We supply lifting gear to builders of jib cranes, hoists and plate-handling machines, who hang it on their own hooks and sell it as part of their machine.
They are asking for a permanent magnetic lifter, switched by hand, for places with no power at the hook.

1. Rated load: 1,000 kg on clean, flat steel plate at least 40 mm thick and 1 m square. To EN 13155, it must pull off at no less than three times that. The load-bearing parts must take twice the rated load without permanent set and three times without letting go.
2. It must also lift round bar of 80 to 200 mm diameter, 350 kg, with the same factor.
3. One person must switch it with no more than 250 N, on plate from 10 mm thick. State the reduced load for that plate.
4. Switched off, it may hold on to no more than 5 kg.
5. Switched on, it must stay on if it is knocked or the load is torn off. Release must take two separate actions.
6. Our customers' hooks need an opening of 70 mm wide by 85 mm high. The hook's seat may be at most 300 mm above the load, and the attachment must swing 50° each way.
7. Size: 375 mm long over everything and 200 mm wide. Only the hand control may stand out further, to 420 mm from the centreline.
8. Mass: 55 kg at most.
9. Surroundings: damp workshops with scale and grinding dust, and plate at up to 70 °C.
10. A fitter must be able to change the hand control with ordinary tools, without disturbing the magnets.
11. Volume is 2,000 a year, at a making cost of no more than 400 euros each.

The designer's answer:

**How much magnet, and where it fits**

Three times 1,000 kg is 29.4 kN of pull. I allow two pole rails, each about 52.5 x 249 mm, so 13,100 mm² apiece. The flux density they need is √(2μ₀F/A) = √(2 × 1.257e-6 × 29,400 / 0.0262) = 1.68 T, or 22 mWb through each rail.

Magnets that can be switched by hand come down to a set that turns. With one turning set of four blocks, 70 x 45 mm each, the face is 12,600 mm². It would have to work at 22 / 12.6 = 1.75 T, and N42H has a remanence of only about 1.3 T. Eight blocks in one row would do it, but they are 360 mm long and leave 15 mm of the allowed length for ends and lever. So I put four in a rotor and four fixed above it. Together they need only 0.87 T, and the rest covers leakage.

Two equal sets also solve the off state. With the rotor's north facing the other way, its flux closes through the fixed set inside the body and the rails go dead. That only works if the sets match, so all eight magnets are the same 70 x 45 x 25 block. One part number also helps the cost.

My estimate for this circuit is 35 kN on wide plate of 32 mm, still to be tested. At 70 °C the magnets lose about 0.12% per degree over 50 degrees, or 6% of flux, which leaves 35 × 0.94² = 31 kN. The H grade is rated to 120 °C, so it has margin at that temperature.

**Two cheeks that must not touch**

The poles are two S235 cheeks, and anything magnetic between them wastes flux. Castings would need the rails, bore, slot and end faces machined anyway, so at this cost aim I saw the cheeks from plate. They close on two stainless dowels and are welded to a 304 separator below the bore and two 304 spacers in the ends of the magnet slot. Only the inner faces, with the slot, the separator's grooves and the dowel holes, are cut first. The rest is milled, bored and drilled after welding, so its distortion is cut away.

The bore is 80 mm and the rotor 79.4, a gap of 0.3 mm all round. The groove between the rails has flanks of 15°. Bar under about 108 mm rests on its inner edges (14 / sin 15° = 54 mm radius), and bigger bar on the flanks.

Square top corners would add at least 3,485 mm² × 159 mm × 7.85e-6 = 4.3 kg, nearly all the spare mass, in steel that carries little flux. I slope them off from 99 mm high to a flat 67 mm wide.

**The rotor and its ends**

Two S235 shoes hold the magnets, milled from flat bar with their backs turned as a pair. Bevels at their horns open the gap from 0.3 to about 2.1 mm, which spreads the switching effort over the swing. The ends are 304: a front shaft with the hub in one piece, and a rear flange. Dowels carry the torque and M6 screws clamp.

Plain bushes would wear into a 0.3 mm gap, so I use sealed ball bearings. The front one must pass over the 43 mm hub, and a 6910 with its 50 mm bore does; the rear is a 6005 with a shim for end float. The covers that carry them are aluminium, because it is non-magnetic and cuts faster than stainless.

**A lever that stays on**

I estimate a switching peak of 42 N m on 10 mm plate. At 250 N that needs an arm of at least 168 mm. The middle of my grip is 225 mm out, so the hand gives 42 / 0.225 = 187 N. The lever rests 7° above level at both ends. This leaves about 61 mm under the middle of the grip for knuckles, against 34 if it lay level. The price is that the rotor turns 166° and not 180°.

With the load torn off, the magnets drive the rotor back with about 107 N m. A friction detent that held this would need 107 / 0.225 = 476 N from the hand every time. So I use a positive latch: a sprung key in the lever, 73 mm from the axis, drops behind a fixed lock pin. I size it for 120 N m, which is 120 / 0.073 = 1.64 kN. A bevel lets the key ride over the pin on the way to ON. To release, the thumb pushes a button at the lever's tip and the hand swings the lever. The first 8 mm of push only bring the button level with its guard, so a flat knock does nothing. The next 12 mm draw the key in by 6 through a 1 in 2 wedge, against an overlap of 5.

On thin plate the magnets press the key on the pin with up to 42 / 0.073 = 575 N. At a friction of 0.15 on the pin and in the stem, plain faces would let go at about 575 × 0.15 × 2 / 2 = 86 N on the button, and the lever would swing with the load on. So the pin has a groove behind a 2 mm head, and the key's tooth has a lip that hooks 1 mm behind it. A push of 400 N, doubled by the wedge, puts 800 / 5.5 = 145 MPa on the lips, where tempered 42CrMo4 yields at about 750. With the lever at its stop, the lip is 1.4 mm clear of the head and the key draws in freely.

The lever is a C45 stem with a steel tube pressed on and an NBR grip. At the hub its spigot is 22.94 mm across: 1.64 kN × 51.5 mm / 1,185 mm³ = 71 MPa, against about 300 for the yield of normalised C45. Two stop pins of 42CrMo4 end the swing.

**What the crane pulls on**

The hook carries the load and the lifter, 1,050 × 9.81 = 10.3 kN. The same shackle pinned just above the top would put the hook's seat at 168 + 24 + 131.5 = 323.5 mm, too high. I sink its eyes into side pockets and pin it at 138 mm, so the seat is at 269.5.

The bow is forged 42CrMo4, 22 mm thick. With each leg pulling 5,150 N at 51.5 mm, the crown sees at most 265 N m / 1,045 mm³ = 254 MPa. Twice that is 508, and about 610 at the inner skin, below the yield of about 750 for this steel tempered to 32 HRC. The 23.8 mm cross pin bends between eye and cheek: 5,150 × 25.7 / 1,324 = 100 MPa. No load passes through a magnet.

**Closing it up with live magnets**

All welding is done before any magnet comes near. The fixed magnets slide into the slot with the body on a steel keeper, and epoxy is run in beside them. The rotor is built as a cage first, then filled in its own keeper. It goes into the bore on a guide bar, through a thin brass sleeve, with both covers off; its 79.7 mm flanges keep the shoes off the bore. Covers, pins, lever, top plate and shackle follow. For service, one M12 screw frees the lever with the rotor at OFF. An M5 screw then lets the rod and key out. There are no cables.

**Against the brief**

- Rated load: to be tested; estimated 35 kN cold and 31 kN at 70 °C, against 29.4. A strip only 249 mm wide and 32 thick gives about 20 kN, so it must be derated to 20 × 0.94² / 3 = 5.9 kN, about 600 kg, to keep the factor at 70 °C. With only the ON and OFF arrow on the label, nobody at the hook would know this. So the label is 90 x 44 mm and also lists the loads, each with its least width and thickness: 1,000 kg, these 600, 390 on wide plate of 10 mm and 350 on round bar. It is printed once the pull tests bear them out.
- Strength at two and three times the load: met by calculation for the bow and the cross pin; the welds between the cheeks are to be tested. At three times, the cross pin sees 300 MPa. The bow's inner skin may yield, but the bow does not let go: 3 × 254 = 762 MPa, and its whole section gives way only at about 1.7 × 750 = 1,275.
- Round bar: 80 to 200 mm seats on two lines; I expect about 400 kg, to be tested. Before that I must work out the pull on 80 mm bar at 70 °C, against 3 × 350 × 9.81 = 10.3 kN, and the torque to switch it there.
- Hand force: 187 N on 10 mm plate, to be tested. I estimate 13 kN of pull there on wide plate, so the reduced load is 13 × 0.94² / 3 = 3.8 kN, about 390 kg, again for 70 °C and to be tested. With no work under it, one hand can't switch it.
- Held when off: about 20 N estimated against 49, to be tested.
- Stays on: the latch is sized for the magnets' steady torque; the jolt when a load is torn off or the lifter is knocked is to be tested. Two actions to release: met on thick plate, and by calculation on thin plate. There, as on round bar, the key rests hard on the pin, and the lips keep it from drawing in until the hand eases the lever back to its stop. They hook only if the key has dropped fully home, so that it does so every time is to be tested.
- Hook: opening 81 x 100 mm, seat at 269.5 mm, swing 60° each way; met.
- Size: 338.5 mm long over the screw heads, 173 mm wide over the cross pin, lever to 367 mm; met as drawn. The damper named below must fit in the 36.5 mm of length left.
- Mass: 50 kg; met as drawn, with 5 kg left for the damper.
- Surroundings: to be tested. The bearings' own seals are the only ones, and the bare rails need oil.
- Changing the hand control: met.
- Cost: not costed, and the damper will add to it. Sawn plate, one magnet size, aluminium covers and standard bearings serve it.

Two trade-offs remain. The steel cross pin bridges the cheeks and costs about 3% of the flux. I must still check that my 35 kN counts this: if not, 31 × 0.97² = 29.2 kN is left at 70 °C, short of 29.4, and the pin must be made of a non-magnetic steel. The stop pins have no buffer: on thin plate the magnets give back some 40 J towards OFF, so the hand must stay on the lever, and one that is let fly can damage its stop. It can also injure whoever it hits, so safe switching on thin plate and round bar is missed: the rotor must still be given a one-way damper, before any lifter is sold, that slows it towards OFF. I have yet to work out its torque, for 40 J in 166°, or more if round bar gives back more, and at up to 70 °C, how it runs free towards ON, and how the rotor drives it. The model doesn't yet have this damper.

design.py (build123d, millimetres) builds the pieces and their assembly, and ends with product, the parts list, where each made piece names the folder of its shop programs. Its other words: bodies: what moves as one, the first standing still; joins: how the copies of a body hold; joints: a tree, each at 0 in the pose drawn; after: joints that move first; holds_by: the pair that keeps a setting, or hand, or load; stops: copies that meet at the end of a range; followers: pushed along until they touch; springs: their two ends; order: each copy with the way it comes from, and how far; show: about six seconds of the product at work; set: formed after fitting; yearly: how many are made in a year; spec: the ratings, loads, sizes and flows of such a product; tools: tool points with their payload. Part 1 of 2:

FILE: design.py
"""Permanent magnetic lifter: 1000 kg on plate, switched by hand, drawn at OFF."""
from math import acos, atan2, cos, degrees, hypot, radians, sin, sqrt, tan

from build123d import *


# Body: x across, y along, z up from the pole faces
WIDTH, HEIGHT, LENGTH = 168, 168, 249
SIDE_HEIGHT, TOP_WIDTH = 99, 67
SHOULDER_R, CREST_R = 6, 3
VEE_WIDTH, VEE_SLOPE = 62, 15  # round bar from 60 across lies in it on two lines
POLE_GAP = 28
SLOT_WIDTH = 25.6  # room for the magnets' tolerance, weld shrinkage and epoxy
LEDGE_Z, LEDGE = 97.5, 1.7  # the magnets stand on it
AXIS_Z = 57
BORE_D, AIR_GAP = 80, 0.3
POCKET_R, POCKET_Z = 45, 145.5
LEAD_IN = 0.5
SEPARATOR_Z, SEPARATOR_T, SEPARATOR_LENGTH = 10, 6.35, 248.5
GROOVE_WIDTH, GROOVE_DEPTH = 6.6, 2  # the separator's seat in each cheek
SPACER_T, SPACER_HEIGHT, SPACER_Y = 15.875, 65, 112.5
BODY_DOWEL_D, BODY_DOWEL_LENGTH, BODY_DOWEL_Z, SPACER_HOLE = 8, 40, 125, 8.3  # they line the cheeks up for welding

# Magnets: two equal sets of 12,600 mm2 feed two rails of 53 x 249.
# The fixed set has north to +x. At OFF the rotor's set has north to -x, away from the lever, and the two cancel.
# Calculated on wide plate of 32, 20 and 10: pull 35, 29 and 13 kN; 7, 12 and 42 N m at most to switch; 107 with no work.
# Narrow work carries less flux: a strip 249 wide and 32 thick holds 20 kN and takes 29 N m.
MAGNET_T, MAGNET_LENGTH, MAGNET_HEIGHT = 25, 45, 70
MAGNET_FROM_PIN = 14

# Screws to ISO 4762, by thread: pitch, head diameter, key, clearance hole
METRIC = {6: (1, 10, 5, 6.6), 8: (1.25, 13, 6, 9), 10: (1.5, 16, 8, 11), 12: (1.75, 18, 10, 13.5)}
TAP_DRILL = {5: 4.2, 6: 5, 8: 6.8, 10: 8.5, 12: 10.2}
BODY_THREAD, BODY_SCREW_LENGTH = 10, 16
TOP_THREAD, TOP_SCREW_LENGTH = 8, 12
COVER_TAP, TOP_TAP = (14, 17), (13, 17)  # depth of thread, depth of drill
COVER_SCREWS = [(30, 145.5), (70, 20)]  # x, z on each side
TOP_SCREW_X, TOP_SCREW_Y = 21, 101.5

# Covers, top plate and label
COVER_T, COVER_FOOT, COVER_EDGE = 5, 7, 1
NOTCH_WIDTH, NOTCH_TOP_WIDTH, NOTCH_Z, NOTCH_R = 41, 28, 10, 10
HUB_OPENING = 56
SPIGOT_D, SPIGOT_LENGTH = BORE_D - 0.04, 10
RING_RELIEF, RING_SHOULDER = 0.5, 3  # only the outer ring touches the cover
PLATE_WIDTH, PLATE_LENGTH, PLATE_T, PLATE_R = 60, 253, 1.52, 2
LABEL_WIDTH, LABEL_HEIGHT, LABEL_T, LABEL_R, LABEL_Z = 90, 44, 0.25, 1, 112

# Rotor
FRONT_BEARING, REAR_BEARING = (50, 57, 72), (25, 32, 47)  # 6910 and 6005: bore, inner ring, outside
BEARING_WIDTH, JOURNAL_FIT, END_FLOAT = 12, 0.01, 0.1  # k6 journals, H7 seats
SHIM_BORE, SHIM_T = 37, 0.5  # DIN 988, chosen from 0.1 to 1 to set the end float
ROTOR_D = BORE_D - 2 * AIR_GAP
SHOE_LENGTH, SHOE_WIDTH = 190, 74
SHOE_TIP, SHOE_BEVEL = 1, 37  # bevelled horns spread the switching work over the lever's swing
SHOE_THREAD, SHOE_SCREW_LENGTH, SHOE_TAP = 6, 20, (12, 15)
SHOE_SCREW_X, SHOE_SCREW_Z = 28, 18
DOWEL_D, DOWEL_LENGTH, DOWEL_X, DOWEL_DEPTH = 6, 20, 33, 11  # they place the shoes and carry the torque
DOWEL_Z = 3  # off the middle, so that a flange fits one way only
DOWEL_FIT = 0.02  # reamed this much under for a press, over for a slip
FLANGE_D, FLANGE_T = BORE_D - AIR_GAP, 10  # with a cover off, these non-magnetic rims keep the shoes off the bore
GUIDE_THREAD, GUIDE_TAP = 10, (15, 20)  # in the rear pivot, for the guide bar that leads the rotor in and out
TONGUE_WIDTH, TONGUE_HEIGHT, TONGUE_EDGE = SLOT_WIDTH - 0.2, 4, 0.4  # backs up the dowels between the shoes
JOURNAL_SHOULDER = 2.5
HUB_D, HUB_PROUD, HUB_EDGE = 43, 56.5, 1.5
HUB_THREAD, HUB_SCREW_LENGTH = 12, 16
HUB_COUNTERBORE = 4.5  # takes the screw's unthreaded neck
SOCKET_D, SOCKET_PAST = 23, 14  # the lever's cross bore ends this far past the axis

# Lever: stations are measured from the rotor axis
LEVER_PROUD, LEVER_ANGLE = 33, 7
STEM_D, STEM_START, STEM_END, STEM_EDGE = 30, -12, 165, 1.5
STEM_SPIGOT_D = SOCKET_D - 0.06
FLAT_WIDTH, FLAT_AT = 14, 8.5  # seat of the hub screw
PRESS = 0.04  # interference of the handle tube, whose seat is ground
TUBE_D, TUBE_START, TUBE_END = 35, 113, 362
TUBE_NOSE_D, TUBE_NOSE_R = 32, 9
TUBE_BORE = 28.575  # 1 1/2 x 3/16 inch tube
GUARD_D, GUARD_BORE, GUARD_START, GUARD_BORE_START = 38, 32, 290, 300
GUARD_GROOVE_AT, GUARD_GROOVE_WIDTH, GUARD_GROOVE_DEPTH = 297.5, 1.1, 0.5
GUARD_CUT_AT, GUARD_CUT_PAST, GUARD_ROOT_R, GUARD_TIP_R = 322, 3, 2.286, 10
GRIP_D, GRIP_START, GRIP_END_R, GRIP_SQUEEZE = 45.5, 161, 5, 1
GRIP_FLANGE_D, GRIP_FLANGE_T, GRIP_FLANGE_R, GRIP_NECK_R = 61, 5.5, 2, 5
GRIP_GROOVES, GRIP_GROOVE_PITCH, GRIP_GROOVE_R = (184, 269), 6, 0.8  # the middle one of each three
PAD_COUNT, PAD_AT, PAD_LENGTH, PAD_WIDTH, PAD_END_WIDTH, PAD_HEIGHT, PAD_EDGE = 6, 229, 57, 10.5, 5, 1.5, 1

# Latch: a sprung key, drawn in by a wedge on the push rod. Key, wedge and bore are greased.
KEY_TRAVEL, WEDGE_SLOPE = 6, 1 / 2
KEY_AT, KEY_SLOT_LENGTH, KEY_SLOT_WIDTH, KEY_SLOT_R, KEY_PLAY = 73, 20, 14, 4, 0.2  # wider than the rod's bore, so its walls are unbroken
KEY_TAIL, KEY_SPARE, KEY_ROOT_R = 6, 0.3, 0.762
KEY_PROUD, KEY_BEVEL = 6.5, 28
TOOTH_WIDTH, TOOTH_REACH, TOOTH_R = 7, 14.5, 1  # reaches out to the lock pin, 1.4 short of it at the ON stop
LIP, LIP_HEIGHT = 1, 2.5  # the tooth's lip hooks behind the lock pin's head, so that a loaded key can't be drawn in
KEY_SPRING_WIRE, KEY_SPRING_D, KEY_SPRING_COILS, KEY_SPRING_FREE = 0.5, 6.5, 6, 19.5  # 3 N out, 5.5 N in
KEY_POCKET_D, KEY_POCKET_AT = 8, -3.5
BLADE_UNDER, BLADE_TOP, BLADE_SIDE, BLADE_R = 1.5, 5, 2.2, 6  # the rod's milled end, from its axis
RETAINER_THREAD, RETAINER_LENGTH, RETAINER_HEAD = 5, 10, (9.5, 2.75, 3)  # ISO 7380: head diameter, height and key
RETAINER_AT, RETAINER_SEAT, RETAINER_RECESS = 106, 12, 10
TRACK_WIDTH, TRACK_FLOOR = 5.3, 1.5  # the retaining screw's track in the rod
ROD_BORE, ROD_BORE_START, ROD_DRILL_POINT = 13, 44, 2.4
ROD_D, ROD_START, ROD_END = 12.7, 66, 278  # 1/2 inch bright bar, plated all over
DRAIN_D, DRAIN_AT = 3, 46  # under the bore's lowest point at OFF
ROD_THREAD, ROD_STUD, BUTTON_TAP = 10, 15, (18, 22)
RELIEF_D, RELIEF_WIDTH = 7.7, 3.15
COLLAR_D, COLLAR_LENGTH = 28.2, 8  # guides the button in the tube
BUTTON_D, BUTTON_RING_D, BUTTON_RING_AT = 20, 26, 352
DOME_D, DOME_AT, DOME_RIM, BUTTON_TIP = 27, 359, 2, 370
DOME_SLOT_LENGTH, DOME_SLOT_WIDTH, DOME_SLOT_DEPTH, DOME_SLOT_ANGLE = 16, 2.4, 3.5, 35
SPRING_WIRE, SPRING_D, SPRING_COILS, SPRING_FREE = 1.2, 17, 28, 165  # 10 N at rest, 13 N pressed

# Stop pins and lock pin
STOP_D, STOP_PROUD, STOP_X = 18, 65, 69.5
LOCK_D, LOCK_PROUD, LOCK_X, LOCK_Z = 19, 16.5, -68.5, 91
LOCK_HEAD, LOCK_GROOVE = 2, 4  # height of the head and width of the groove behind it; the lip has 0.5 of play under the head
PIN_EDGE, PIN_CLEARANCE = 1, 1
SHANK_D, SHANK_LENGTH, SHANK_HOLE, SHANK_PRESS = 16, 36, 39, 0.04  # s6 shanks at their upper limit, H7 holes

# Shackle and cross pin
PIN_Z, PIN_HOLE, PIN_D, PIN_END = 138, 24, 23.8, 89
PIN_HEAD_D, PIN_HEAD_T = 34, 6
BOW_D, BOW_R, LEG_LENGTH = 22, 51.5, 91  # 81 wide and 100 high for the crane hook
EYE_D, EYE_WIDTH, EYE_BLEND = 48, 24, 6
EYE_HOLE, EYE_PLAY = 24.5, 0.7  # room for what quench, welds and paint add
SHACKLE_LEAN, SHACKLE_FOLD = 8, 60.8
WASHER_BORE, WASHER_D, WASHER_T = 25, 50, 4  # BS 4320 form C, M24
SPLIT_HOLE, SPLIT_X, SPLIT_ANGLE = 5, 79, 34  # ISO 1234
SPLIT_WIRE_R, SPLIT_EYE_R, SPLIT_EYE_AT, SPLIT_BEND_R, SPLIT_WRAP_R = 2.25, 2.5, 16, 3, 14.8
SPLIT_LEGS = ((33, 32), (100, 18))  # degrees round the cross pin, straight end

# Worked out. The lever swings 166 degrees; at 164.1 the key lies on the lock pin, which it overlaps by 5.
END_Y = LENGTH / 2
FACE_Y = END_Y + COVER_T
VEE_DEPTH = (VEE_WIDTH - POLE_GAP) / 2 * tan(radians(VEE_SLOPE))
BODY_DOWEL_DEPTH = (BODY_DOWEL_LENGTH - SLOT_WIDTH) / 2 + 1
BEARING_Y = END_Y - SPIGOT_LENGTH
SHOE_Y = SHOE_LENGTH / 2
JOURNAL_AT = BEARING_Y - END_FLOAT - SHOE_Y  # flange stations are measured from the shoe's end
HUB_START = FACE_Y - SHOE_Y
HUB_END = HUB_START + HUB_PROUD
SOCKET_AT = HUB_START + LEVER_PROUD
PIVOT_END = JOURNAL_AT + BEARING_WIDTH
LEVER_Y = -FACE_Y - LEVER_PROUD
SWING = 180 - 2 * LEVER_ANGLE
STOP_Z = AXIS_Z + STOP_X * tan(radians(LEVER_ANGLE)) - (STEM_D + STOP_D) / 2 / cos(radians(LEVER_ANGLE))
BUTTON_IDLE = BUTTON_TIP - TUBE_END  # the wedge meets the key only when the dome is inside the guard
BUTTON_TRAVEL = BUTTON_IDLE + KEY_TRAVEL / WEDGE_SLOPE
KEY_T, KEY_WIDTH, KEY_TIP = KEY_SLOT_WIDTH - KEY_PLAY, KEY_SLOT_LENGTH - KEY_PLAY, STEM_D / 2 + KEY_PROUD
KEY_ROOM = KEY_TRAVEL + KEY_SPARE
KEY_FLOOR = KEY_TAIL + KEY_ROOM
TOOTH_UNDER = KEY_TIP - KEY_TRAVEL
GATE_WIDTH, GATE_FLOOR = TOOTH_WIDTH + 4 * KEY_SPARE, TOOTH_UNDER - KEY_ROOM - KEY_SPARE  # the tooth's way in the stem
WINDOW_ROOF, WINDOW_BACK = BLADE_TOP + KEY_ROOM + KEY_PLAY, BLADE_SIDE + KEY_ROOT_R
WEDGE_FOOT = KEY_AT + BUTTON_IDLE
BLADE_ROOT = KEY_AT + KEY_SLOT_LENGTH / 2 + BUTTON_TRAVEL + LEAD_IN
TRACK_AT, TRACK_LENGTH = RETAINER_AT + BUTTON_TRAVEL / 2, BUTTON_TRAVEL + RETAINER_THREAD
BLADE_TOP_END = TRACK_AT + TRACK_LENGTH / 2 + 2
LATCHED = degrees(atan2(LOCK_Z - AXIS_Z, LOCK_X) - acos((LOCK_D / 2 + TOOTH_REACH - LIP) / hypot(LOCK_X, LOCK_Z - AXIS_Z))) + 90 - LEVER_ANGLE
EYE_OUT = BOW_R + EYE_WIDTH / 2
POCKET_X = BOW_R - EYE_WIDTH / 2 - EYE_PLAY
PIN_HEAD_X = -EYE_OUT - 0.5
FRONT_PINS = [(STOP_X, STOP_Z, STOP_D), (-STOP_X, STOP_Z, STOP_D), (LOCK_X, LOCK_Z, LOCK_D)]
COVER_HOLES = [(side * x, z - AXIS_Z) for x, z in COVER_SCREWS for side in (1, -1)]
SHOE_SCREWS = [(side * SHOE_SCREW_X, up * SHOE_SCREW_Z) for side in (1, -1) for up in (1, -1)]
SHOE_DOWELS = [(DOWEL_X, DOWEL_Z), (-DOWEL_X, DOWEL_Z)]
ON_BASE = (Align.CENTER, Align.CENTER, Align.MIN)
HANGING = (Align.CENTER, Align.CENTER, Align.MAX)


def near(corners, *points):
    """The corners of a sketch that lie at these points."""
    return [corners.sort_by_distance((*point, 0))[0] for point in points]


def tapped_hole(thread, depths):
    """The room of a blind tapped hole, from z = 0 down."""
    with BuildPart(mode=Mode.PRIVATE) as hole:
        Cylinder(thread / 2, depths[0], align=HANGING)
        Cylinder(TAP_DRILL[thread] / 2, depths[1], align=HANGING)
    return hole.part


def turned(outline, rounds=()):
    """A solid about z from its half section (radius, z); rounds: (corner, radius) pairs."""
    with BuildPart(mode=Mode.PRIVATE) as blank:
        with BuildSketch(Plane.XZ) as section:
            with BuildLine():
                Polyline(outline, close=True)
            make_face()
            for corner, radius in rounds:
                fillet(near(section.vertices(), corner), radius)
        revolve(axis=Axis.Z)
    return blank.part


def cheek(side):
    """A pole cheek, right (1) or left (-1), with its rail, half of the rotor bore and a shackle pocket."""
    foot, shoulder, crest = (side * WIDTH / 2, 0), (side * WIDTH / 2, SIDE_HEIGHT), (side * TOP_WIDTH / 2, HEIGHT)
    slot, ledge, gap = side * SLOT_WIDTH / 2, side * (SLOT_WIDTH / 2 - LEDGE), side * POLE_GAP / 2
    with BuildPart() as part:
        with BuildSketch(Plane.XZ) as section:
            with BuildLine():
                Polyline((gap, VEE_DEPTH), (side * VEE_WIDTH / 2, 0), foot, shoulder, crest, (slot, HEIGHT),
                         (slot, LEDGE_Z), (ledge, LEDGE_Z), (ledge, AXIS_Z), (gap, AXIS_Z), close=True)
            make_face()
            fillet(near(section.vertices(), shoulder), SHOULDER_R)
            fillet(near(section.vertices(), crest), CREST_R)
            chamfer(near(section.vertices(), foot), LEAD_IN)
            with Locations((0, AXIS_Z)):
                Circle(BORE_D / 2, mode=Mode.SUBTRACT)
            with Locations((0, SEPARATOR_Z)):
                Rectangle(POLE_GAP + 2 * GROOVE_DEPTH, GROOVE_WIDTH, align=(Align.CENTER, Align.MIN), mode=Mode.SUBTRACT)
        extrude(amount=END_Y, both=True)
        with Locations(*[Plane((slot, end * SPACER_Y, BODY_DOWEL_Z), z_dir=(-side, 0, 0)) for end in (1, -1)]):
            CounterSinkHole((BODY_DOWEL_D - side * DOWEL_FIT) / 2, BODY_DOWEL_D / 2 + LEAD_IN, BODY_DOWEL_DEPTH, 90)
        with BuildSketch(Plane.YZ.offset(side * POCKET_X)):
            with Locations((0, POCKET_Z)):
                Circle(POCKET_R)
                Rectangle(2 * POCKET_R, POCKET_R, align=(Align.CENTER, Align.MIN))
        extrude(amount=side * WIDTH / 2, mode=Mode.SUBTRACT)
        with Locations(Plane((side * POCKET_X, 0, PIN_Z), z_dir=(side, 0, 0))):
            CounterSinkHole(PIN_HOLE / 2, PIN_HOLE / 2 + LEAD_IN, POCKET_X, 90)
        for end in (1, -1):
            with Locations(Plane((0, end * END_Y, AXIS_Z), z_dir=(0, end, 0))):
                Cone(BORE_D / 2 - 1, BORE_D / 2 + LEAD_IN, 1 + LEAD_IN, align=HANGING, mode=Mode.SUBTRACT)
            with Locations(*[Plane((side * x, end * END_Y, z), z_dir=(0, end, 0)) for x, z in COVER_SCREWS]):
                add(tapped_hole(BODY_THREAD, COVER_TAP), mode=Mode.SUBTRACT)
            with Locations((side * TOP_SCREW_X, end * TOP_SCREW_Y, HEIGHT)):
                add(tapped_hole(TOP_THREAD, TOP_TAP), mode=Mode.SUBTRACT)
        with Locations(*[Plane((x, -END_Y, z), z_dir=(0, -1, 0)) for x, z, _ in FRONT_PINS if x * side > 0]):
            CounterSinkHole(SHANK_D / 2, SHANK_D / 2 + LEAD_IN, SHANK_HOLE, 90)
    return part.part


def make_right_cheek():
    return cheek(1)


def make_left_cheek():
    return cheek(-1)


def make_separator():
    """Non-magnetic strip that joins the rails and closes the bore from below."""
    with BuildPart() as part:
        Box(POLE_GAP + 2 * GROOVE_DEPTH, SEPARATOR_LENGTH, SEPARATOR_T, align=ON_BASE)
    return part.part


def make_spacer():
    """Non-magnetic bar across an end of the magnet slot, set back to leave room for its welds."""
    with BuildPart() as part:
        Box(SLOT_WIDTH, SPACER_T, SPACER_HEIGHT, align=ON_BASE)
        with Locations(Plane((0, 0, BODY_DOWEL_Z - LEDGE_Z), z_dir=(1, 0, 0))):
            Hole(SPACER_HOLE / 2)
    return part.part


def make_magnet():
    """Magnetised through its thickness; the marked north face is +x."""
    with BuildPart() as part:
        Box(MAGNET_T, MAGNET_LENGTH, MAGNET_HEIGHT)
        chamfer(part.edges(), LEAD_IN)
    return part.part


def cover_outline():
    """The body's section about the rotor axis, clear of the poles and notched over the groove."""
    half = [(NOTCH_TOP_WIDTH / 2, NOTCH_Z), (NOTCH_WIDTH / 2, COVER_FOOT), (WIDTH / 2, COVER_FOOT), (WIDTH / 2, SIDE_HEIGHT), (TOP_WIDTH / 2, HEIGHT)]
    right = [(x, z - AXIS_Z) for x, z in half]
    left = [(-x, y) for x, y in right]
    with BuildSketch(mode=Mode.PRIVATE) as outline:
        Polygon(*right, *left[::-1], align=None)
        for corner, radius in ((0, NOTCH_R), (3, SHOULDER_R), (4, CREST_R)):
            fillet(near(outline.vertices(), right[corner], left[corner]), radius)
    return outline.sketch


def cover(bearing, shim=0):
    """An end cover: z = 0 lies on the cheeks, and the spigot below it centres the bearing in the bore."""
    seat, depth = bearing[2] / 2, BEARING_WIDTH + shim
    with BuildPart(mode=Mode.PRIVATE) as part:
        extrude(cover_outline(), amount=COVER_T)
        chamfer(part.edges().group_by(Axis.Z)[-1], COVER_EDGE)
        Cylinder(SPIGOT_D / 2, SPIGOT_LENGTH, align=HANGING)
        with Locations((0, 0, -SPIGOT_LENGTH)):
            Cylinder(seat, depth, align=ON_BASE, mode=Mode.SUBTRACT)
            Cylinder(seat - RING_SHOULDER, depth + RING_RELIEF, align=ON_BASE, mode=Mode.SUBTRACT)
        chamfer(part.edges().group_by(Axis.Z)[0], LEAD_IN)
        with Locations(*COVER_HOLES):
            Hole(METRIC[BODY_THREAD][3] / 2)
    return part.part


def make_front_cover():
    with BuildPart() as part:
        add(cover(FRONT_BEARING))
        Hole(HUB_OPENING / 2)
        for x, z, d in FRONT_PINS:
            with Locations((x, z - AXIS_Z)):
                Hole((d + PIN_CLEARANCE) / 2)
    return part.part


def make_rear_cover():
    return cover(REAR_BEARING, SHIM_T)  # blind


def make_top_plate():
    with BuildPart() as part:
        with BuildSketch():
            RectangleRounded(PLATE_WIDTH, PLATE_LENGTH, PLATE_R)
            with GridLocations(2 * TOP_SCREW_X, 2 * TOP_SCREW_Y, 2, 2):
                Circle(METRIC[TOP_THREAD][3] / 2, mode=Mode.SUBTRACT)
        extrude(amount=PLATE_T)
    return part.part


def make_label():
    """Self-adhesive film for the ON and OFF arrow and the loads: full, narrow plate, thin plate and round bar."""
    with BuildPart() as part:
        with BuildSketch():
            RectangleRounded(LABEL_WIDTH, LABEL_HEIGHT, LABEL_R)
        extrude(amount=LABEL_T)
    return part.part


def make_rotor_shoe():
    """Round-backed soft iron on each face of the rotor magnets, which stand on its ledge between the flanges' tongues; the rotor axis is z."""
    seat, edge = SLOT_WIDTH / 2, SHOE_WIDTH / 2
    ledge, horn = seat - LEDGE, seat + SHOE_TIP
    with BuildPart() as part:
        with BuildSketch():
            Circle(ROTOR_D / 2)
            Polygon((ledge, -edge), (horn, -edge), (horn + edge / tan(radians(SHOE_BEVEL)), 0), (horn, edge), (seat, edge),
                    (seat, -MAGNET_HEIGHT / 2), (ledge, -MAGNET_HEIGHT / 2), align=None, mode=Mode.INTERSECT)
        extrude(amount=SHOE_Y, both=True)
        with Locations((0, 0, SHOE_Y), (0, 0, -SHOE_Y)):
            Box(SLOT_WIDTH, ROTOR_D, 2 * (TONGUE_HEIGHT + LEAD_IN), mode=Mode.SUBTRACT)
        for end in (1, -1):
            with Locations(Plane((0, 0, end * SHOE_Y), x_dir=(1, 0, 0), z_dir=(0, 0, end))):
                with Locations(*SHOE_SCREWS[:2]):
                    add(tapped_hole(SHOE_THREAD, SHOE_TAP), mode=Mode.SUBTRACT)
                with Locations((DOWEL_X, end * DOWEL_Z)):
                    CounterSinkHole((DOWEL_D - DOWEL_FIT) / 2, DOWEL_D / 2 + LEAD_IN, DOWEL_DEPTH + 1, 90)
    return part.part


def flange_outline(bearing):
    """Half section of a rotor flange, from its tongue to the start of its journal."""
    rim, shoulder = FLANGE_D / 2, bearing[0] / 2 + JOURNAL_SHOULDER
    return [(0, -TONGUE_HEIGHT), (rim - LEAD_IN, -TONGUE_HEIGHT), (rim, LEAD_IN - TONGUE_HEIGHT), (rim, FLANGE_T - LEAD_IN), (rim - LEAD_IN, FLANGE_T),
            (shoulder, FLANGE_T), (shoulder, JOURNAL_AT), ((bearing[0] + JOURNAL_FIT) / 2, JOURNAL_AT)]


def hub_outline():
    journal = (FRONT_BEARING[0] + JOURNAL_FIT) / 2
    return flange_outline(FRONT_BEARING) + [(journal, HUB_START - PIN_EDGE), (journal - PIN_EDGE, HUB_START), (HUB_D / 2, HUB_START), (HUB_D / 2, HUB_END), (0, HUB_END)]


def pivot_outline():
    journal = (REAR_BEARING[0] + JOURNAL_FIT) / 2
    return flange_outline(REAR_BEARING) + [(journal, PIVOT_END - PIN_EDGE), (journal - PIN_EDGE, PIVOT_END), (0, PIVOT_END)]


def flange(blank, clocking):
    """A turned blank with the tongue, screw holes and dowel holes for the shoes, turned by clocking."""
    with BuildPart(mode=Mode.PRIVATE) as part:
        add(blank)
        with Locations(Rot(0, 0, clocking)):
            with GridLocations(TONGUE_WIDTH + FLANGE_D, 0, 2, 1):
                Box(FLANGE_D, FLANGE_D, TONGUE_HEIGHT, align=HANGING, mode=Mode.SUBTRACT)
            chamfer(part.edges().filter_by(GeomType.LINE).group_by(Axis.Z)[0], TONGUE_EDGE)
            with Locations(*SHOE_SCREWS):
                Hole(METRIC[SHOE_THREAD][3] / 2)
            with Locations(*SHOE_DOWELS):
                Hole((DOWEL_D + DOWEL_FIT) / 2)
    return part.part


def make_hub_shaft():
    """Front flange, journal and hub in one piece; the lever's socket opens along x."""
    with BuildPart() as part:
        add(flange(turned(hub_outline(), [((HUB_D / 2, HUB_END), HUB_EDGE)]), -LEVER_ANGLE))
        with Locations(Plane((HUB_D / 2, 0, SOCKET_AT), z_dir=(1, 0, 0))):
            Hole(SOCKET_D / 2, HUB_D / 2 + SOCKET_PAST)
        with Locations((0, 0, HUB_END)):
            CounterBoreHole(HUB_THREAD / 2, METRIC[HUB_THREAD][3] / 2, HUB_COUNTERBORE, HUB_END - SOCKET_AT)
    return part.part


def make_rear_flange():
    with BuildPart() as part:
        add(flange(turned(pivot_outline()), 0))
        with Locations((0, 0, PIVOT_END)):
            add(tapped_hole(GUIDE_THREAD, GUIDE_TAP), mode=Mode.SUBTRACT)
    return part.part


def bearing_ring(inside, outside):
    # Balls, cage and seals go with the outer ring
    with BuildPart() as part:
        Cylinder(outside / 2, BEARING_WIDTH, align=ON_BASE)
        Hole(inside / 2)
        chamfer(part.edges().filter_by(GeomType.CIRCLE), LEAD_IN)
    return part.part


def make_inner_ring(bearing):
    return bearing_ring(bearing[0], bearing[1])


def make_outer_ring(bearing):
    return bearing_ring(bearing[1] + 0.2, bearing[2])


def make_shim():
    with BuildPart() as part:
        Cylinder(REAR_BEARING[2] / 2, SHIM_T, align=ON_BASE)
        Hole(SHIM_BORE / 2)
    return part.part


def pin_outline(d, proud):
    """Half section of a pin whose shoulder, at z = 0, is pressed home against the cheek."""
    shank, tip = (SHANK_D + SHANK_PRESS) / 2, COVER_T + proud
    return [(0, -SHANK_LENGTH), (shank - LEAD_IN, -SHANK_LENGTH), (shank, 3 * LEAD_IN - SHANK_LENGTH), (shank, 0), (d / 2, 0),
            (d / 2, tip - PIN_EDGE), (d / 2 - PIN_EDGE, tip), (0, tip)]


def make_stop_pin():
    return turned(pin_outline(STOP_D, STOP_PROUD))


def make_lock_pin():
    """Grooved behind its head for the lip of the key's tooth."""
    with BuildPart() as part:
        add(turned(pin_outline(LOCK_D, LOCK_PROUD)))
        with BuildSketch(Plane.XZ):
            with Locations((LOCK_D / 2, COVER_T + LOCK_PROUD - LOCK_HEAD)):
                Rectangle(2 * LIP, LOCK_GROOVE, align=(Align.CENTER, Align.MAX))
        revolve(axis=Axis.Z, mode=Mode.SUBTRACT)
    return part.part


# The lever's pieces: z runs out from the rotor axis, y points to the cover, x is the underside at OFF.
def stem_outline():
    spigot, body, seat, shoulder = STEM_SPIGOT_D / 2, STEM_D / 2, (STEM_D + PRESS) / 2, HUB_D / 2
    return [(0, STEM_START), (spigot - PIN_EDGE, STEM_START), (spigot, STEM_START + PIN_EDGE), (spigot, shoulder), (body - STEM_EDGE, shoulder),
            (body, shoulder + STEM_EDGE), (body, TUBE_START - 2), (seat, TUBE_START - 1), (seat, STEM_END - 1), (seat - 0.3, STEM_END), (0, STEM_END)]


def make_lever_stem():
    with BuildPart() as part:
        add(turned(stem_outline()))
        with Locations((0, 0, STEM_END)):
            CounterSinkHole(ROD_BORE / 2, ROD_BORE / 2 + LEAD_IN, STEM_END - ROD_BORE_START, 90)
        with Locations((0, 0, ROD_BORE_START)):
            Cone(0, ROD_BORE / 2, ROD_DRILL_POINT, align=HANGING, mode=Mode.SUBTRACT)
        with BuildSketch(Plane.XZ.offset(KEY_FLOOR)):
            with Locations((0, KEY_AT)):
                RectangleRounded(KEY_SLOT_WIDTH, KEY_SLOT_LENGTH, KEY_SLOT_R)
        extrude(amount=-STEM_D, mode=Mode.SUBTRACT)
        with Locations((0, GATE_FLOOR, KEY_AT)):
            Box(STEM_D, STEM_D, GATE_WIDTH, align=(Align.MIN, Align.MIN, Align.CENTER), mode=Mode.SUBTRACT)
        with BuildSketch(Plane.XZ.offset(FLAT_AT)):
            Rectangle(STEM_D, FLAT_WIDTH)
        extrude(amount=STEM_D, mode=Mode.SUBTRACT)
        with Locations(Plane((0, STEM_D / 2, RETAINER_AT), z_dir=(0, 1, 0))):
            CounterBoreHole(RETAINER_THREAD / 2, RETAINER_RECESS / 2, STEM_D / 2 - RETAINER_SEAT, STEM_D / 2)
        with Locations(Plane((0, 0, DRAIN_AT), z_dir=(1, 0, 0))):
            Cylinder(DRAIN_D / 2, STEM_D, align=ON_BASE, mode=Mode.SUBTRACT)
    return part.part


def tube_outside():
    nose = sqrt(TUBE_NOSE_R**2 - (TUBE_NOSE_R - (TUBE_D - TUBE_NOSE_D) / 2)**2)
    return [(TUBE_NOSE_D / 2, TUBE_START), (TUBE_D / 2, TUBE_START + nose), (TUBE_D / 2, GUARD_START), (GUARD_D / 2, GUARD_START),
            (GUARD_D / 2, TUBE_END - LEAD_IN), (GUARD_D / 2 - LEAD_IN, TUBE_END)]


def tube_mouth():
    return [(GUARD_BORE / 2 + LEAD_IN, TUBE_END), (GUARD_BORE / 2, TUBE_END - LEAD_IN), (GUARD_BORE / 2, GUARD_BORE_START), (TUBE_BORE / 2, GUARD_BORE_START - 3)]


def tube_seat():
    return [(TUBE_BORE / 2, STEM_END), (STEM_D / 2, STEM_END), (STEM_D / 2, TUBE_START + LEAD_IN), (STEM_D / 2 + LEAD_IN, TUBE_START)]


def make_handle_tube():
    """Its end is cut half away for the thumb; the other half guards the button against knocks."""
    root, tip = (-GUARD_CUT_PAST, GUARD_CUT_AT), (-GUARD_CUT_PAST, TUBE_END)
    with BuildPart() as part:
        with BuildSketch(Plane.XZ):
            with BuildLine():
                nose, *barrel = tube_outside()
                Polyline(*barrel, *tube_mouth(), *tube_seat(), nose)
                TangentArc(barrel[0], nose, tangent=(0, -1))
            make_face()
        revolve(axis=Axis.Z)
        with BuildSketch(Plane.XZ):
            with Locations((GUARD_D / 2, GUARD_GROOVE_AT)):
                Rectangle(2 * GUARD_GROOVE_DEPTH, GUARD_GROOVE_WIDTH, align=(Align.CENTER, Align.MIN))
        revolve(axis=Axis.Z, mode=Mode.SUBTRACT)
        with BuildSketch(Plane.XZ) as cut:
            Polygon(root, (GUARD_D, GUARD_CUT_AT), (GUARD_D, TUBE_END + 1), (-GUARD_D, TUBE_END + 1), (-GUARD_D, TUBE_END), tip, align=None)
            fillet(near(cut.vertices(), root), GUARD_ROOT_R)
            fillet(near(cut.vertices(), tip), GUARD_TIP_R)
        extrude(amount=GUARD_D, both=True, mode=Mode.SUBTRACT)
    return part.part


def make_grip():
    bore, barrel, rim, neck = (TUBE_D - GRIP_SQUEEZE) / 2, GRIP_D / 2, GRIP_FLANGE_D / 2, GRIP_START + GRIP_FLANGE_T
    with BuildPart(mode=Mode.PRIVATE) as pad:
        with BuildSketch(Plane.XZ.offset(barrel - 2)) as lens:
            with BuildLine():
                flanks = [ThreePointArc((side * PAD_END_WIDTH / 2, -PAD_LENGTH / 2), (side * PAD_WIDTH / 2, 0), (side * PAD_END_WIDTH / 2, PAD_LENGTH / 2)) for side in (1, -1)]
                for end in (0, 1):
                    Line(flanks[0] @ end, flanks[1] @ end)
            make_face()
            fillet(lens.vertices(), PAD_HEIGHT)
        extrude(amount=2 + 2 * PAD_HEIGHT)
        Cylinder(barrel + PAD_HEIGHT, 2 * PAD_LENGTH, mode=Mode.INTERSECT)
        fillet(pad.faces().sort_by(Axis.Y)[0].edges(), PAD_EDGE)
    with BuildPart() as part:
        with BuildSketch(Plane.XZ) as section:
            Polygon((bore, GRIP_START), (rim, GRIP_START), (rim, neck), (barrel, neck), (barrel, GUARD_START), (bore, GUARD_START), align=None)
            fillet(near(section.vertices(), (rim, GRIP_START), (rim, neck)), GRIP_FLANGE_R)
            fillet(near(section.vertices(), (barrel, neck)), GRIP_NECK_R)
            fillet(near(section.vertices(), (barrel, GUARD_START)), GRIP_END_R)
            with Locations(*[(barrel, z) for z in GRIP_GROOVES]):
                with GridLocations(0, GRIP_GROOVE_PITCH, 1, 3):
                    Circle(GRIP_GROOVE_R, mode=Mode.SUBTRACT)
        revolve(axis=Axis.Z)
        with Locations((0, 0, PAD_AT)):
            with PolarLocations(0, PAD_COUNT):
                add(pad.part)
    return part.part


def make_safety_key():
    """Its bevel rides over the lock pin going to ON, and its lipped tooth holds. The window lets it sink without moving the rod."""
    with BuildPart(mode=Mode.PRIVATE) as window:
        with BuildSketch(Plane.YZ.offset(WINDOW_BACK)) as ramp:
            Polygon((BLADE_UNDER, 0), (BLADE_UNDER, -KEY_WIDTH), (WINDOW_ROOF, -KEY_WIDTH), (WINDOW_ROOF, KEY_WIDTH),
                    (BLADE_UNDER - WEDGE_SLOPE * KEY_WIDTH, KEY_WIDTH), align=None)
            fillet(near(ramp.vertices(), (BLADE_UNDER, 0)), BLADE_R)
        extrude(amount=-KEY_T)
        fillet(window.edges().group_by(Axis.X)[-1], KEY_ROOT_R)
    with BuildPart() as part:
        with BuildSketch(Plane.XZ.offset(KEY_TAIL)):
            RectangleRounded(KEY_T, KEY_WIDTH, KEY_SLOT_R)
        extrude(amount=-KEY_TAIL - KEY_TIP - 2 * TOOTH_WIDTH)
        with BuildSketch(Plane.YZ.offset(KEY_T / 2)):
            with Locations((KEY_TIP, 0)):
                RectangleRounded(2 * KEY_TRAVEL, TOOTH_WIDTH, TOOTH_R)
        extrude(amount=TOOTH_REACH - KEY_T / 2)
        fillet(part.edges(Select.LAST).group_by(Axis.X)[0], KEY_ROOT_R)
        with BuildSketch():
            lead, over = -KEY_T / 2, 2 * KEY_TIP
            Polygon((lead, TOOTH_UNDER), (lead + KEY_TRAVEL / tan(radians(KEY_BEVEL)), KEY_TIP), (STEM_D, KEY_TIP), (STEM_D, over), (lead, over), align=None)
        extrude(amount=KEY_WIDTH, both=True, mode=Mode.SUBTRACT)
        with Locations((TOOTH_REACH - LIP, KEY_TIP - LIP_HEIGHT, 0)):
            Box(STEM_D, STEM_D, KEY_WIDTH, align=(Align.MIN, Align.MAX, Align.CENTER), mode=Mode.SUBTRACT)
        add(window.part, mode=Mode.SUBTRACT)
        with Locations(Plane((0, 0, KEY_POCKET_AT), z_dir=(0, -1, 0))):
            Cylinder(KEY_POCKET_D / 2, KEY_TAIL, align=ON_BASE, mode=Mode.SUBTRACT)
        fillet(part.edges(Select.LAST).group_by(Axis.Y)[-1], KEY_ROOT_R)
        chamfer(part.edges().group_by(Axis.Y)[0], KEY_SPARE)
    return part.part


def rod_outline():
    rod, stud, tip = ROD_D / 2, ROD_THREAD / 2, ROD_END + ROD_STUD
    return [(0, ROD_START), (rod - LEAD_IN, ROD_START), (rod, ROD_START + LEAD_IN), (rod, ROD_END - LEAD_IN), (rod - LEAD_IN, ROD_END),
            (stud, ROD_END), (stud, tip - PIN_EDGE), (stud - PIN_EDGE, tip), (0, tip)]


def wedge_outline():
    """The blade's underside as (y, z): lead-in, idle land and wedge."""
    return [(BLADE_UNDER + 2 * PIN_EDGE, ROD_START - PIN_EDGE), (BLADE_UNDER, ROD_START + PIN_EDGE), (BLADE_UNDER, WEDGE_FOOT),
            (-ROD_D, WEDGE_FOOT + (BLADE_UNDER + ROD_D) / WEDGE_SLOPE)]


def make_push_rod():
    """Its blade keeps the key in the stem; the ends of its track stop on the retaining screw. With that screw out, the latch comes apart."""
    with BuildPart() as part:
        add(turned(rod_outline()))
        with BuildSketch(Plane.XZ):
            with Locations((RELIEF_D / 2, ROD_END)):
                Rectangle(ROD_THREAD, RELIEF_WIDTH, align=(Align.MIN, Align.MIN))
        revolve(axis=Axis.Z, mode=Mode.SUBTRACT)
        with BuildSketch(Plane.YZ) as wedge:
            Polygon(*wedge_outline(), (-ROD_D, ROD_START - 1), align=None)
            fillet(near(wedge.vertices(), (BLADE_UNDER, WEDGE_FOOT)), BLADE_R)
        extrude(amount=ROD_D, both=True, mode=Mode.SUBTRACT)
        with Locations((BLADE_SIDE, 0, BLADE_ROOT)):
            Box(ROD_D, 2 * ROD_D, BLADE_ROOT, align=(Align.MIN, Align.CENTER, Align.MAX), mode=Mode.SUBTRACT)
        with Locations((0, BLADE_TOP, BLADE_TOP_END)):
            Box(2 * ROD_D, ROD_D, BLADE_TOP_END, align=(Align.CENTER, Align.MIN, Align.MAX), mode=Mode.SUBTRACT)
        with BuildSketch(Plane.XZ.offset(-TRACK_FLOOR)):
            with Locations((0, TRACK_AT)):
                SlotOverall(TRACK_LENGTH, TRACK_WIDTH, rotation=90)
        extrude(amount=-ROD_D, mode=Mode.SUBTRACT)
    return part.part


def button_outline():
    """Half section up to the rim of the dome."""
    collar, shank, ring, dome = COLLAR_D / 2, BUTTON_D / 2, BUTTON_RING_D / 2, DOME_D / 2
    return [(0, ROD_END), (collar - LEAD_IN, ROD_END), (collar, ROD_END + LEAD_IN), (collar, ROD_END + COLLAR_LENGTH), (shank, ROD_END + COLLAR_LENGTH),
            (shank, BUTTON_RING_AT), (ring, BUTTON_RING_AT), (ring, DOME_AT), (dome, DOME_AT), (dome, DOME_AT + DOME_RIM)]


def make_button():
    with BuildPart() as part:
        with BuildSketch(Plane.XZ):
            with BuildLine():
                side = Polyline((0, BUTTON_TIP), *button_outline())
                TangentArc(side @ 0, side @ 1, tangent=(1, 0))
            make_face()
        revolve(axis=Axis.Z)
        with Locations(Plane((0, 0, ROD_END), z_dir=(0, 0, -1))):
            add(tapped_hole(ROD_THREAD, BUTTON_TAP), mode=Mode.SUBTRACT)
        with BuildSketch(Plane.XY.offset(BUTTON_TIP)):
            SlotOverall(DOME_SLOT_LENGTH, DOME_SLOT_WIDTH, rotation=DOME_SLOT_ANGLE)
        extrude(amount=DOME_SLOT_DEPTH, both=True, mode=Mode.SUBTRACT)
    return part.part


def coil(outside, wire, length):
    with BuildPart() as part:
        Cylinder(outside / 2, length, align=ON_BASE)
        Hole(outside / 2 - wire)
    return part.part


def make_spring():
    return coil(SPRING_D, SPRING_WIRE, ROD_END - STEM_END)


def make_key_spring():
    return coil(KEY_SPRING_D, KEY_SPRING_WIRE, KEY_FLOOR)


def shackle_bow():
    """The bow with a ball at the end of each leg; the cross pin's axis is x."""
    neck = (BOW_D / 2, sqrt(EYE_D**2 - BOW_D**2) / 2)
    with BuildPart(mode=Mode.PRIVATE) as leg:
        with BuildSketch(Plane.XZ) as section:
            with BuildLine():
                Polyline(neck, (BOW_D / 2, LEG_LENGTH), (0, LEG_LENGTH), (0, -EYE_D / 2))
                TangentArc((0, -EYE_D / 2), neck, tangent=(1, 0))
            make_face()
            fillet(near(section.vertices(), neck), EYE_BLEND)
        revolve(axis=Axis.Z)
    with BuildPart(mode=Mode.PRIVATE) as part:
        with BuildSketch(Plane.XY.offset(LEG_LENGTH)):
            with Locations((BOW_R, 0)):
                Circle(BOW_D / 2)
        revolve(axis=Axis((0, 0, LEG_LENGTH), (0, -1, 0)), revolution_arc=180)
        with Locations(Pos(BOW_R, 0, 0), Pos(-BOW_R, 0, 0) * Rot(0, 0, 180)):
            add(leg.part)
    return part.part


def make_shackle():
    with BuildPart() as part:
        add(shackle_bow())
        with GridLocations(2 * BOW_R, 0, 2, 1):
            with GridLocations(2 * EYE_WIDTH, 0, 2, 1):
                Box(EYE_WIDTH, 2 * EYE_D, 2 * EYE_D, mode=Mode.SUBTRACT)
        with Locations(*[Plane((side * EYE_OUT, 0, 0), z_dir=(side, 0, 0)) for side in (1, -1)]):
            CounterSinkHole(EYE_HOLE / 2, EYE_HOLE / 2 + LEAD_IN, BOW_R, 90)
    return part.part


def cross_pin_outline():
    head, shank, back = PIN_HEAD_D / 2, PIN_D / 2, PIN_HEAD_X - PIN_HEAD_T
    return [(0, back), (head - PIN_EDGE, back), (head, back + PIN_EDGE), (head, PIN_HEAD_X), (shank, PIN_HEAD_X),
            (shank, PIN_END - PIN_EDGE), (shank - PIN_EDGE, PIN_END), (0, PIN_END)]


def make_cross_pin():
    with BuildPart() as part:
        add(turned(cross_pin_outline()))
        with Locations(Plane((0, 0, SPLIT_X), z_dir=(0, 1, 0))):
            Hole(SPLIT_HOLE / 2)
    return part.part


def make_washer():
    with BuildPart() as part:
        Cylinder(WASHER_D / 2, WASHER_T, align=ON_BASE)
        chamfer(part.edges().filter_by(GeomType.CIRCLE), LEAD_IN)
        Hole(WASHER_BORE / 2)
    return part.part


def make_split_pin():
    """Half-round wire through the cross pin along y, with its legs bent back round the pin."""
    gap = 0.05
    lean = 90 - degrees(acos((gap + SPLIT_BEND_R) / (SPLIT_WRAP_R - SPLIT_BEND_R)))
    waist = degrees(acos((gap + SPLIT_BEND_R) / (SPLIT_EYE_R + SPLIT_BEND_R)))
    crown = (0, -SPLIT_EYE_AT - SPLIT_EYE_R)
    with BuildPart() as part:
        for side, (wrap, tail) in zip((1, -1), SPLIT_LEGS):
            with BuildLine() as path:
                eye = JernArc(crown, (side, 0), SPLIT_EYE_R, side * (90 + waist))
                neck = JernArc(eye @ 1, eye % 1, SPLIT_BEND_R, -side * waist)
                shank = Line(neck @ 1, (side * gap, (SPLIT_WRAP_R - SPLIT_BEND_R) * cos(radians(lean))))
                bend = JernArc(shank @ 1, shank % 1, SPLIT_BEND_R, -side * (90 + lean))
                turn = JernArc(bend @ 1, bend % 1, SPLIT_WRAP_R, -side * (wrap - lean))
                Line(turn @ 1, turn @ 1 + (turn % 1) * tail)
            with BuildSketch(Plane.YZ):
                with Locations((crown[1], 0)):
                    Circle(SPLIT_WIRE_R)
                    Rectangle(SPLIT_HOLE, SPLIT_HOLE, align=(Align.MIN, Align.CENTER), mode=Mode.SUBTRACT)
            sweep(path=path.wire())
    return part.part


def make_screw(thread, length):
    _, head, key, _ = METRIC[thread]
    with BuildPart() as part:
        Cylinder(head / 2, thread, align=ON_BASE)
        fillet(part.edges().group_by(Axis.Z)[-1], thread / 10)
        Cylinder(thread / 2, length, align=HANGING)
        chamfer(part.edges().group_by(Axis.Z)[0], 0.6)
        with BuildSketch(Plane.XY.offset(thread)):
            RegularPolygon(key / 2, 6, major_radius=False)
        extrude(amount=-0.55 * thread, mode=Mode.SUBTRACT)
    return part.part


def make_retaining_screw():
    head, height, key = RETAINER_HEAD
    with BuildPart() as part:
        with BuildSketch(Plane.XZ):
            with BuildLine():
                side = Polyline((0.2 * head, height), (0, height), (0, 0), (head / 2, 0), (head / 2, 0.15 * height))
                RadiusArc(side @ 0, side @ 1, 0.6 * head)
            make_face()
        revolve(axis=Axis.Z)
        Cylinder(RETAINER_THREAD / 2, RETAINER_LENGTH, align=HANGING)
        chamfer(part.edges().group_by(Axis.Z)[0], 0.6)
        with BuildSketch(Plane.XY.offset(height)):
            RegularPolygon(key / 2, 6, major_radius=False)
        extrude(amount=-0.6 * height, mode=Mode.SUBTRACT)
    return part.part


def make_dowel(d, length):
    with BuildPart() as part:
        Cylinder(d / 2, length, align=ON_BASE)
        chamfer(part.edges().filter_by(GeomType.CIRCLE), d / 10)
    return part.part

# Places: FRONT and REAR stand on the rotor axis at mid-length, with z pointing out of that end
FRONT = Pos(0, 0, AXIS_Z) * Rot(90, 0, 0)
REAR = Rot(0, 0, 180) * FRONT
LEVER = Pos(0, LEVER_Y, AXIS_Z) * Rot(0, 90 - LEVER_ANGLE, 0)
KEY_SEAT = LEVER * Pos(0, -KEY_FLOOR, KEY_AT + KEY_POCKET_AT) * Rot(-90, 0, 0)
BOW = Pos(0, 0, PIN_Z) * Rot(-SHACKLE_LEAN, 0, 0)
CROSS = Pos(0, 0, PIN_Z) * Rot(0, 90, 0) * Rot(0, 0, 90 - SPLIT_ANGLE)
FIXED_MAGNETS = [end * (MAGNET_FROM_PIN + (k + 0.5) * MAGNET_LENGTH) for end in (-1, 1) for k in (0, 1)]
ROTOR_MAGNETS = [(k - 1.5) * MAGNET_LENGTH for k in range(4)]

if __name__ == "__main__":
    spacer, magnet, shoe, stop_pin = make_spacer(), make_magnet(), make_rotor_shoe(), make_stop_pin()
    body_screw, shoe_screw = make_screw(BODY_THREAD, BODY_SCREW_LENGTH), make_screw(SHOE_THREAD, SHOE_SCREW_LENGTH)
    top_screw = make_screw(TOP_THREAD, TOP_SCREW_LENGTH)
    dowel, body_dowel = make_dowel(DOWEL_D, DOWEL_LENGTH), make_dowel(BODY_DOWEL_D, BODY_DOWEL_LENGTH)
    assembly = Compound(children=[
        Location() * make_right_cheek(),  # Right cheek-1
        Location() * make_left_cheek(),  # Left cheek-1
        Pos(0, 0, SEPARATOR_Z) * make_separator(),  # Separator-1
        *[Pos(0, end * SPACER_Y, LEDGE_Z) * spacer for end in (-1, 1)],  # Spacer
        *[Pos(-BODY_DOWEL_LENGTH / 2, end * SPACER_Y, BODY_DOWEL_Z) * Rot(0, 90, 0) * body_dowel for end in (-1, 1)],  # Body dowel
        *[Pos(0, y, LEDGE_Z + MAGNET_HEIGHT / 2) * magnet for y in FIXED_MAGNETS],  # Fixed magnet
        FRONT * Pos(0, 0, END_Y) * make_front_cover(),  # Front cover-1
        REAR * Pos(0, 0, END_Y) * make_rear_cover(),  # Rear cover-1
        *[end * Pos(x, y, FACE_Y) * body_screw for end in (FRONT, REAR) for x, y in COVER_HOLES],  # Cover screw
        Pos(0, 0, HEIGHT) * make_top_plate(),  # Top plate-1
        *[Pos(side * TOP_SCREW_X, end * TOP_SCREW_Y, HEIGHT + PLATE_T) * top_screw for end in (-1, 1) for side in (1, -1)],  # Top screw
        FRONT * Pos(0, LABEL_Z - AXIS_Z, FACE_Y) * make_label(),  # Label-1
        *[FRONT * Pos(side * STOP_X, STOP_Z - AXIS_Z, END_Y) * stop_pin for side in (1, -1)],  # Stop pin
        FRONT * Pos(LOCK_X, LOCK_Z - AXIS_Z, END_Y) * make_lock_pin(),  # Lock pin-1
        *[end * shoe for end in (FRONT, REAR)],  # Rotor shoe
        *[Pos(0, y, AXIS_Z) * Rot(0, 0, 180) * magnet for y in ROTOR_MAGNETS],  # Rotor magnet
        FRONT * Pos(0, 0, SHOE_Y) * Rot(0, 0, LEVER_ANGLE) * make_hub_shaft(),  # Hub shaft-1
        REAR * Pos(0, 0, SHOE_Y) * make_rear_flange(),  # Rear flange-1
        *[end * Pos(x, y, SHOE_Y - DOWEL_DEPTH) * dowel for end in (FRONT, REAR) for x, y in SHOE_DOWELS],  # Dowel
        *[end * Pos(x, y, SHOE_Y + FLANGE_T) * shoe_screw for end in (FRONT, REAR) for x, y in SHOE_SCREWS],  # Flange screw
        FRONT * Pos(0, 0, SHOE_Y + JOURNAL_AT) * make_inner_ring(FRONT_BEARING),  # Front bearing inner ring-1
        FRONT * Pos(0, 0, SHOE_Y + JOURNAL_AT) * make_outer_ring(FRONT_BEARING),  # Front bearing outer ring-1
        REAR * Pos(0, 0, SHOE_Y + JOURNAL_AT) * make_inner_ring(REAR_BEARING),  # Rear bearing inner ring-1
        REAR * Pos(0, 0, SHOE_Y + JOURNAL_AT) * make_outer_ring(REAR_BEARING),  # Rear bearing outer ring-1
        REAR * Pos(0, 0, BEARING_Y + BEARING_WIDTH) * make_shim(),  # Shim-1
        LEVER * make_lever_stem(),  # Lever stem-1
        LEVER * make_handle_tube(),  # Handle tube-1
        LEVER * make_grip(),  # Grip-1
        LEVER * Pos(0, 0, KEY_AT) * make_safety_key(),  # Safety key-1
        LEVER * make_push_rod(),  # Push rod-1
        KEY_SEAT * make_key_spring(),  # Key spring-1
        LEVER * Pos(0, RETAINER_SEAT, RETAINER_AT) * Rot(-90, 0, 0) * make_retaining_screw(),  # Retaining screw-1
        LEVER * Pos(0, 0, STEM_END) * make_spring(),  # Spring-1
        LEVER * make_button(),  # Button-1
        FRONT * Pos(0, 0, FLAT_AT + HUB_SCREW_LENGTH - LEVER_Y) * make_screw(HUB_THREAD, HUB_SCREW_LENGTH),  # Hub screw-1
        BOW * make_shackle(),  # Shackle-1
        CROSS * make_cross_pin(),  # Cross pin-1
        CROSS * Pos(0, 0, -PIN_HEAD_X) * make_washer(),  # Washer-1
        CROSS * Pos(0, 0, SPLIT_X) * make_split_pin(),  # Split pin-1
    ])


def on_lever(station):
    return list((LEVER * Pos(0, 0, station)).position)


def copies(name, *numbers):
    return [f"{name}-{n}" for n in numbers]


def put(names, way, travel):
    return {"put": [names] if isinstance(names, str) else names, "from": way, "travel": travel}


YELLOW = "#f9a806 paint"
UP, DOWN, RIGHT, LEFT, AHEAD, BEHIND = [0, 0, 1], [0, 0, -1], [1, 0, 0], [-1, 0, 0], [0, -1, 0], [0, 1, 0]
OUTWARD = [cos(radians(LEVER_ANGLE)), 0, sin(radians(LEVER_ANGLE))]
INWARD = [-v for v in OUTWARD]
UNDERSIDE = [OUTWARD[2], 0, -OUTWARD[0]]
MAGNET = {"bought": "NdFeB N42H block magnet 70 x 45 x 25, magnetised through the 25, north face marked, nickel plated",
          "material": "NdFeB", "finish": "nickel", "grams": 590}
BEARING_6910 = {"bought": "ball bearing 6910-2RS 50 x 72 x 12", "material": "bearing steel 100Cr6", "finish": "steel"}
HOOK_NEWTONS = 10300  # the rated 1000 kg and the lifter itself

product = {
    "name": "Permanent magnetic lifter",
    "yearly": 2000,
    "pieces": {
        # Rails, vee, bore and magnet slot stay bare and are oiled; the finish names the outside only
        "Right cheek": {"folder": "right_cheek", "material": "mild steel S235", "finish": YELLOW},
        "Left cheek": {"folder": "left_cheek", "material": "mild steel S235", "finish": YELLOW},
        "Separator": {"folder": "separator", "material": "stainless steel 304", "finish": "stainless steel"},
        "Spacer": {"folder": "spacer", "material": "stainless steel 304", "finish": "stainless steel"},
        "Front cover": {"folder": "front_cover", "material": "aluminium 6061-T6", "finish": YELLOW},
        "Rear cover": {"folder": "rear_cover", "material": "aluminium 6061-T6", "finish": YELLOW},
        "Top plate": {"folder": "top_plate", "material": "stainless steel 304", "finish": "polished stainless steel"},
        "Label": {"folder": "label", "material": "PET", "finish": "white plastic"},
        "Stop pin": {"folder": "stop_pin", "material": "alloy steel 42CrMo4", "finish": "zinc steel"},
        "Lock pin": {"folder": "lock_pin", "material": "alloy steel 42CrMo4", "finish": "zinc steel"},
        "Rotor shoe": {"folder": "rotor_shoe", "material": "mild steel S235", "finish": "steel"},
        "Hub shaft": {"folder": "hub_shaft", "material": "stainless steel 304", "finish": YELLOW},  # only the hub is painted
        "Rear flange": {"folder": "rear_flange", "material": "stainless steel 304", "finish": "stainless steel"},
        "Lever stem": {"folder": "lever_stem", "material": "steel C45", "finish": "chrome"},
        "Handle tube": {"folder": "handle_tube", "material": "structural steel S355", "finish": "chrome"},
        "Grip": {"folder": "grip", "material": "rubber NBR", "finish": "black rubber"},
        "Safety key": {"folder": "safety_key", "material": "alloy steel 42CrMo4", "finish": "zinc steel"},
        "Push rod": {"folder": "push_rod", "material": "free-cutting steel 11SMnPb30", "finish": "zinc steel",
                     "threads": [{"male": True, "d": ROD_THREAD, "pitch": METRIC[ROD_THREAD][0], "from": [0, 0, ROD_END + RELIEF_WIDTH], "to": [0, 0, ROD_END + ROD_STUD]}]},
        "Button": {"folder": "button", "material": "free-cutting steel 11SMnPb30", "finish": "chrome",
                   "threads": [{"male": False, "d": ROD_THREAD, "pitch": METRIC[ROD_THREAD][0], "from": [0, 0, ROD_END], "to": [0, 0, ROD_END + BUTTON_TAP[0]]}]},
        "Spring": {"folder": "spring", "material": "spring steel", "finish": "blackened steel"},
        "Key spring": {"folder": "key_spring", "material": "stainless steel 304", "finish": "stainless steel"},
        "Shackle": {"folder": "shackle", "material": "alloy steel 42CrMo4", "finish": "zinc steel"},
        "Cross pin": {"folder": "cross_pin", "material": "alloy steel 42CrMo4", "finish": "zinc steel"},
        "Fixed magnet": MAGNET,
        "Rotor magnet": MAGNET,
        "Front bearing inner ring": {**BEARING_6910, "grams": 50},
        "Front bearing outer ring": {**BEARING_6910, "grams": 82},
        "Rear bearing inner ring": {"bought": "BEARING 6005"},
        "Rear bearing outer ring": {"bought": "BEARING 6005"},
        "Shim": {"bought": "shim ring DIN 988 37 x 47 x 0.5", "material": "steel", "finish": "steel", "grams": 2.6},
        "Cover screw": {"bought": "ISO4762 M10x16", "finish": YELLOW},
        "Top screw": {"bought": "ISO4762 M8x12", "finish": "blackened steel"},
        "Hub screw": {"bought": "ISO4762 M12x16", "finish": "blackened steel"},
        "Flange screw": {"bought": "ISO4762 M6x20", "finish": "stainless steel"},
        "Dowel": {"bought": "ISO2338 6x20"},
        "Body dowel": {"bought": "ISO2338 8x40", "finish": "stainless steel"},  # austenitic, so that it carries no flux
        "Retaining screw": {"bought": "ISO7380 M5x10", "finish": "zinc steel"},
        "Washer": {"bought": "washer BS 4320 form C M24, 25 x 50 x 4", "material": "steel", "finish": "zinc steel", "grams": 46},
        "Split pin": {"bought": "split pin ISO 1234 5 x 63", "material": "steel", "finish": "blackened steel", "grams": 10, "set": True},
    },
    "bodies": {
        "body": ["Right cheek-1", "Left cheek-1"],
        "rotor": [*copies("Rotor shoe", 1, 2), *copies("Rotor magnet", 1, 2, 3, 4), *copies("Dowel", 1, 2, 3, 4), *copies("Flange screw", *range(1, 9)),
                  "Hub shaft-1", "Rear flange-1", "Front bearing inner ring-1", "Rear bearing inner ring-1",
                  "Lever stem-1", "Handle tube-1", "Grip-1", "Spring-1", "Retaining screw-1", "Hub screw-1"],
        "button": ["Push rod-1", "Button-1"],
        "key": ["Safety key-1", "Key spring-1"],
        "shackle": ["Shackle-1"],
    },
    "joins": [
        # Fillets of 4 in 309L wire, laid before any magnet comes near; the beads are not drawn
        *[[bar, side, "weld"] for bar in ("Separator-1", "Spacer-1", "Spacer-2") for side in ("Right cheek-1", "Left cheek-1")],
        *[[pin, "Right cheek-1", "press"] for pin in copies("Body dowel", 1, 2)],
        # The magnets slide in dry, and epoxy is then run into the gaps beside them; it sets no size
        *[[block, side, "glue"] for block in copies("Fixed magnet", 1, 2, 3, 4) for side in ("Right cheek-1", "Left cheek-1")],
        *[[block, side, "glue"] for block in copies("Rotor magnet", 1, 2, 3, 4) for side in copies("Rotor shoe", 1, 2)],
        *[[f"Dowel-{n}", f"Rotor shoe-{side}", "press"] for n, side in ((1, 1), (2, 2), (3, 2), (4, 1))],
        ["Front bearing inner ring-1", "Hub shaft-1", "press"],
        ["Rear bearing inner ring-1", "Rear flange-1", "press"],
        ["Stop pin-1", "Right cheek-1", "press"],
        ["Stop pin-2", "Left cheek-1", "press"],
        ["Lock pin-1", "Left cheek-1", "press"],
        ["Handle tube-1", "Lever stem-1", "press"],
        ["Grip-1", "Handle tube-1", "press"],  # the rubber is stretched on
        ["Label-1", "Front cover-1", "glue"],
        # Every screw and the button go in with medium threadlocker; they count as plain threads
    ],
    "joints": [
        {"name": "switch", "type": "hinge", "on": "body", "moves": "rotor", "at": [0, 0, AXIS_Z], "axis": AHEAD, "range": [0, SWING],
         "after": {"button": BUTTON_TRAVEL}, "holds_by": ["Safety key-1", "Lock pin-1"]},  # at ON; at OFF its weight lays the lever on the stop pin
        {"name": "button", "type": "slide", "on": "rotor", "moves": "button", "at": on_lever(STEM_END), "axis": INWARD, "range": [0, BUTTON_TRAVEL]},
        {"name": "key", "type": "slide", "on": "rotor", "moves": "key", "at": on_lever(KEY_AT), "axis": AHEAD, "range": [0, KEY_TRAVEL]},
        {"name": "shackle", "type": "hinge", "on": "body", "moves": "shackle", "at": [0, 0, PIN_Z], "axis": RIGHT,
         "range": [SHACKLE_LEAN - SHACKLE_FOLD, SHACKLE_LEAN + SHACKLE_FOLD], "holds_by": "hand"},  # it swings free, and the crane hook holds it up
    ],
    "followers": [{"joint": "key", "between": ["Safety key-1", "Push rod-1", "Lock pin-1"], "toward": -1}],
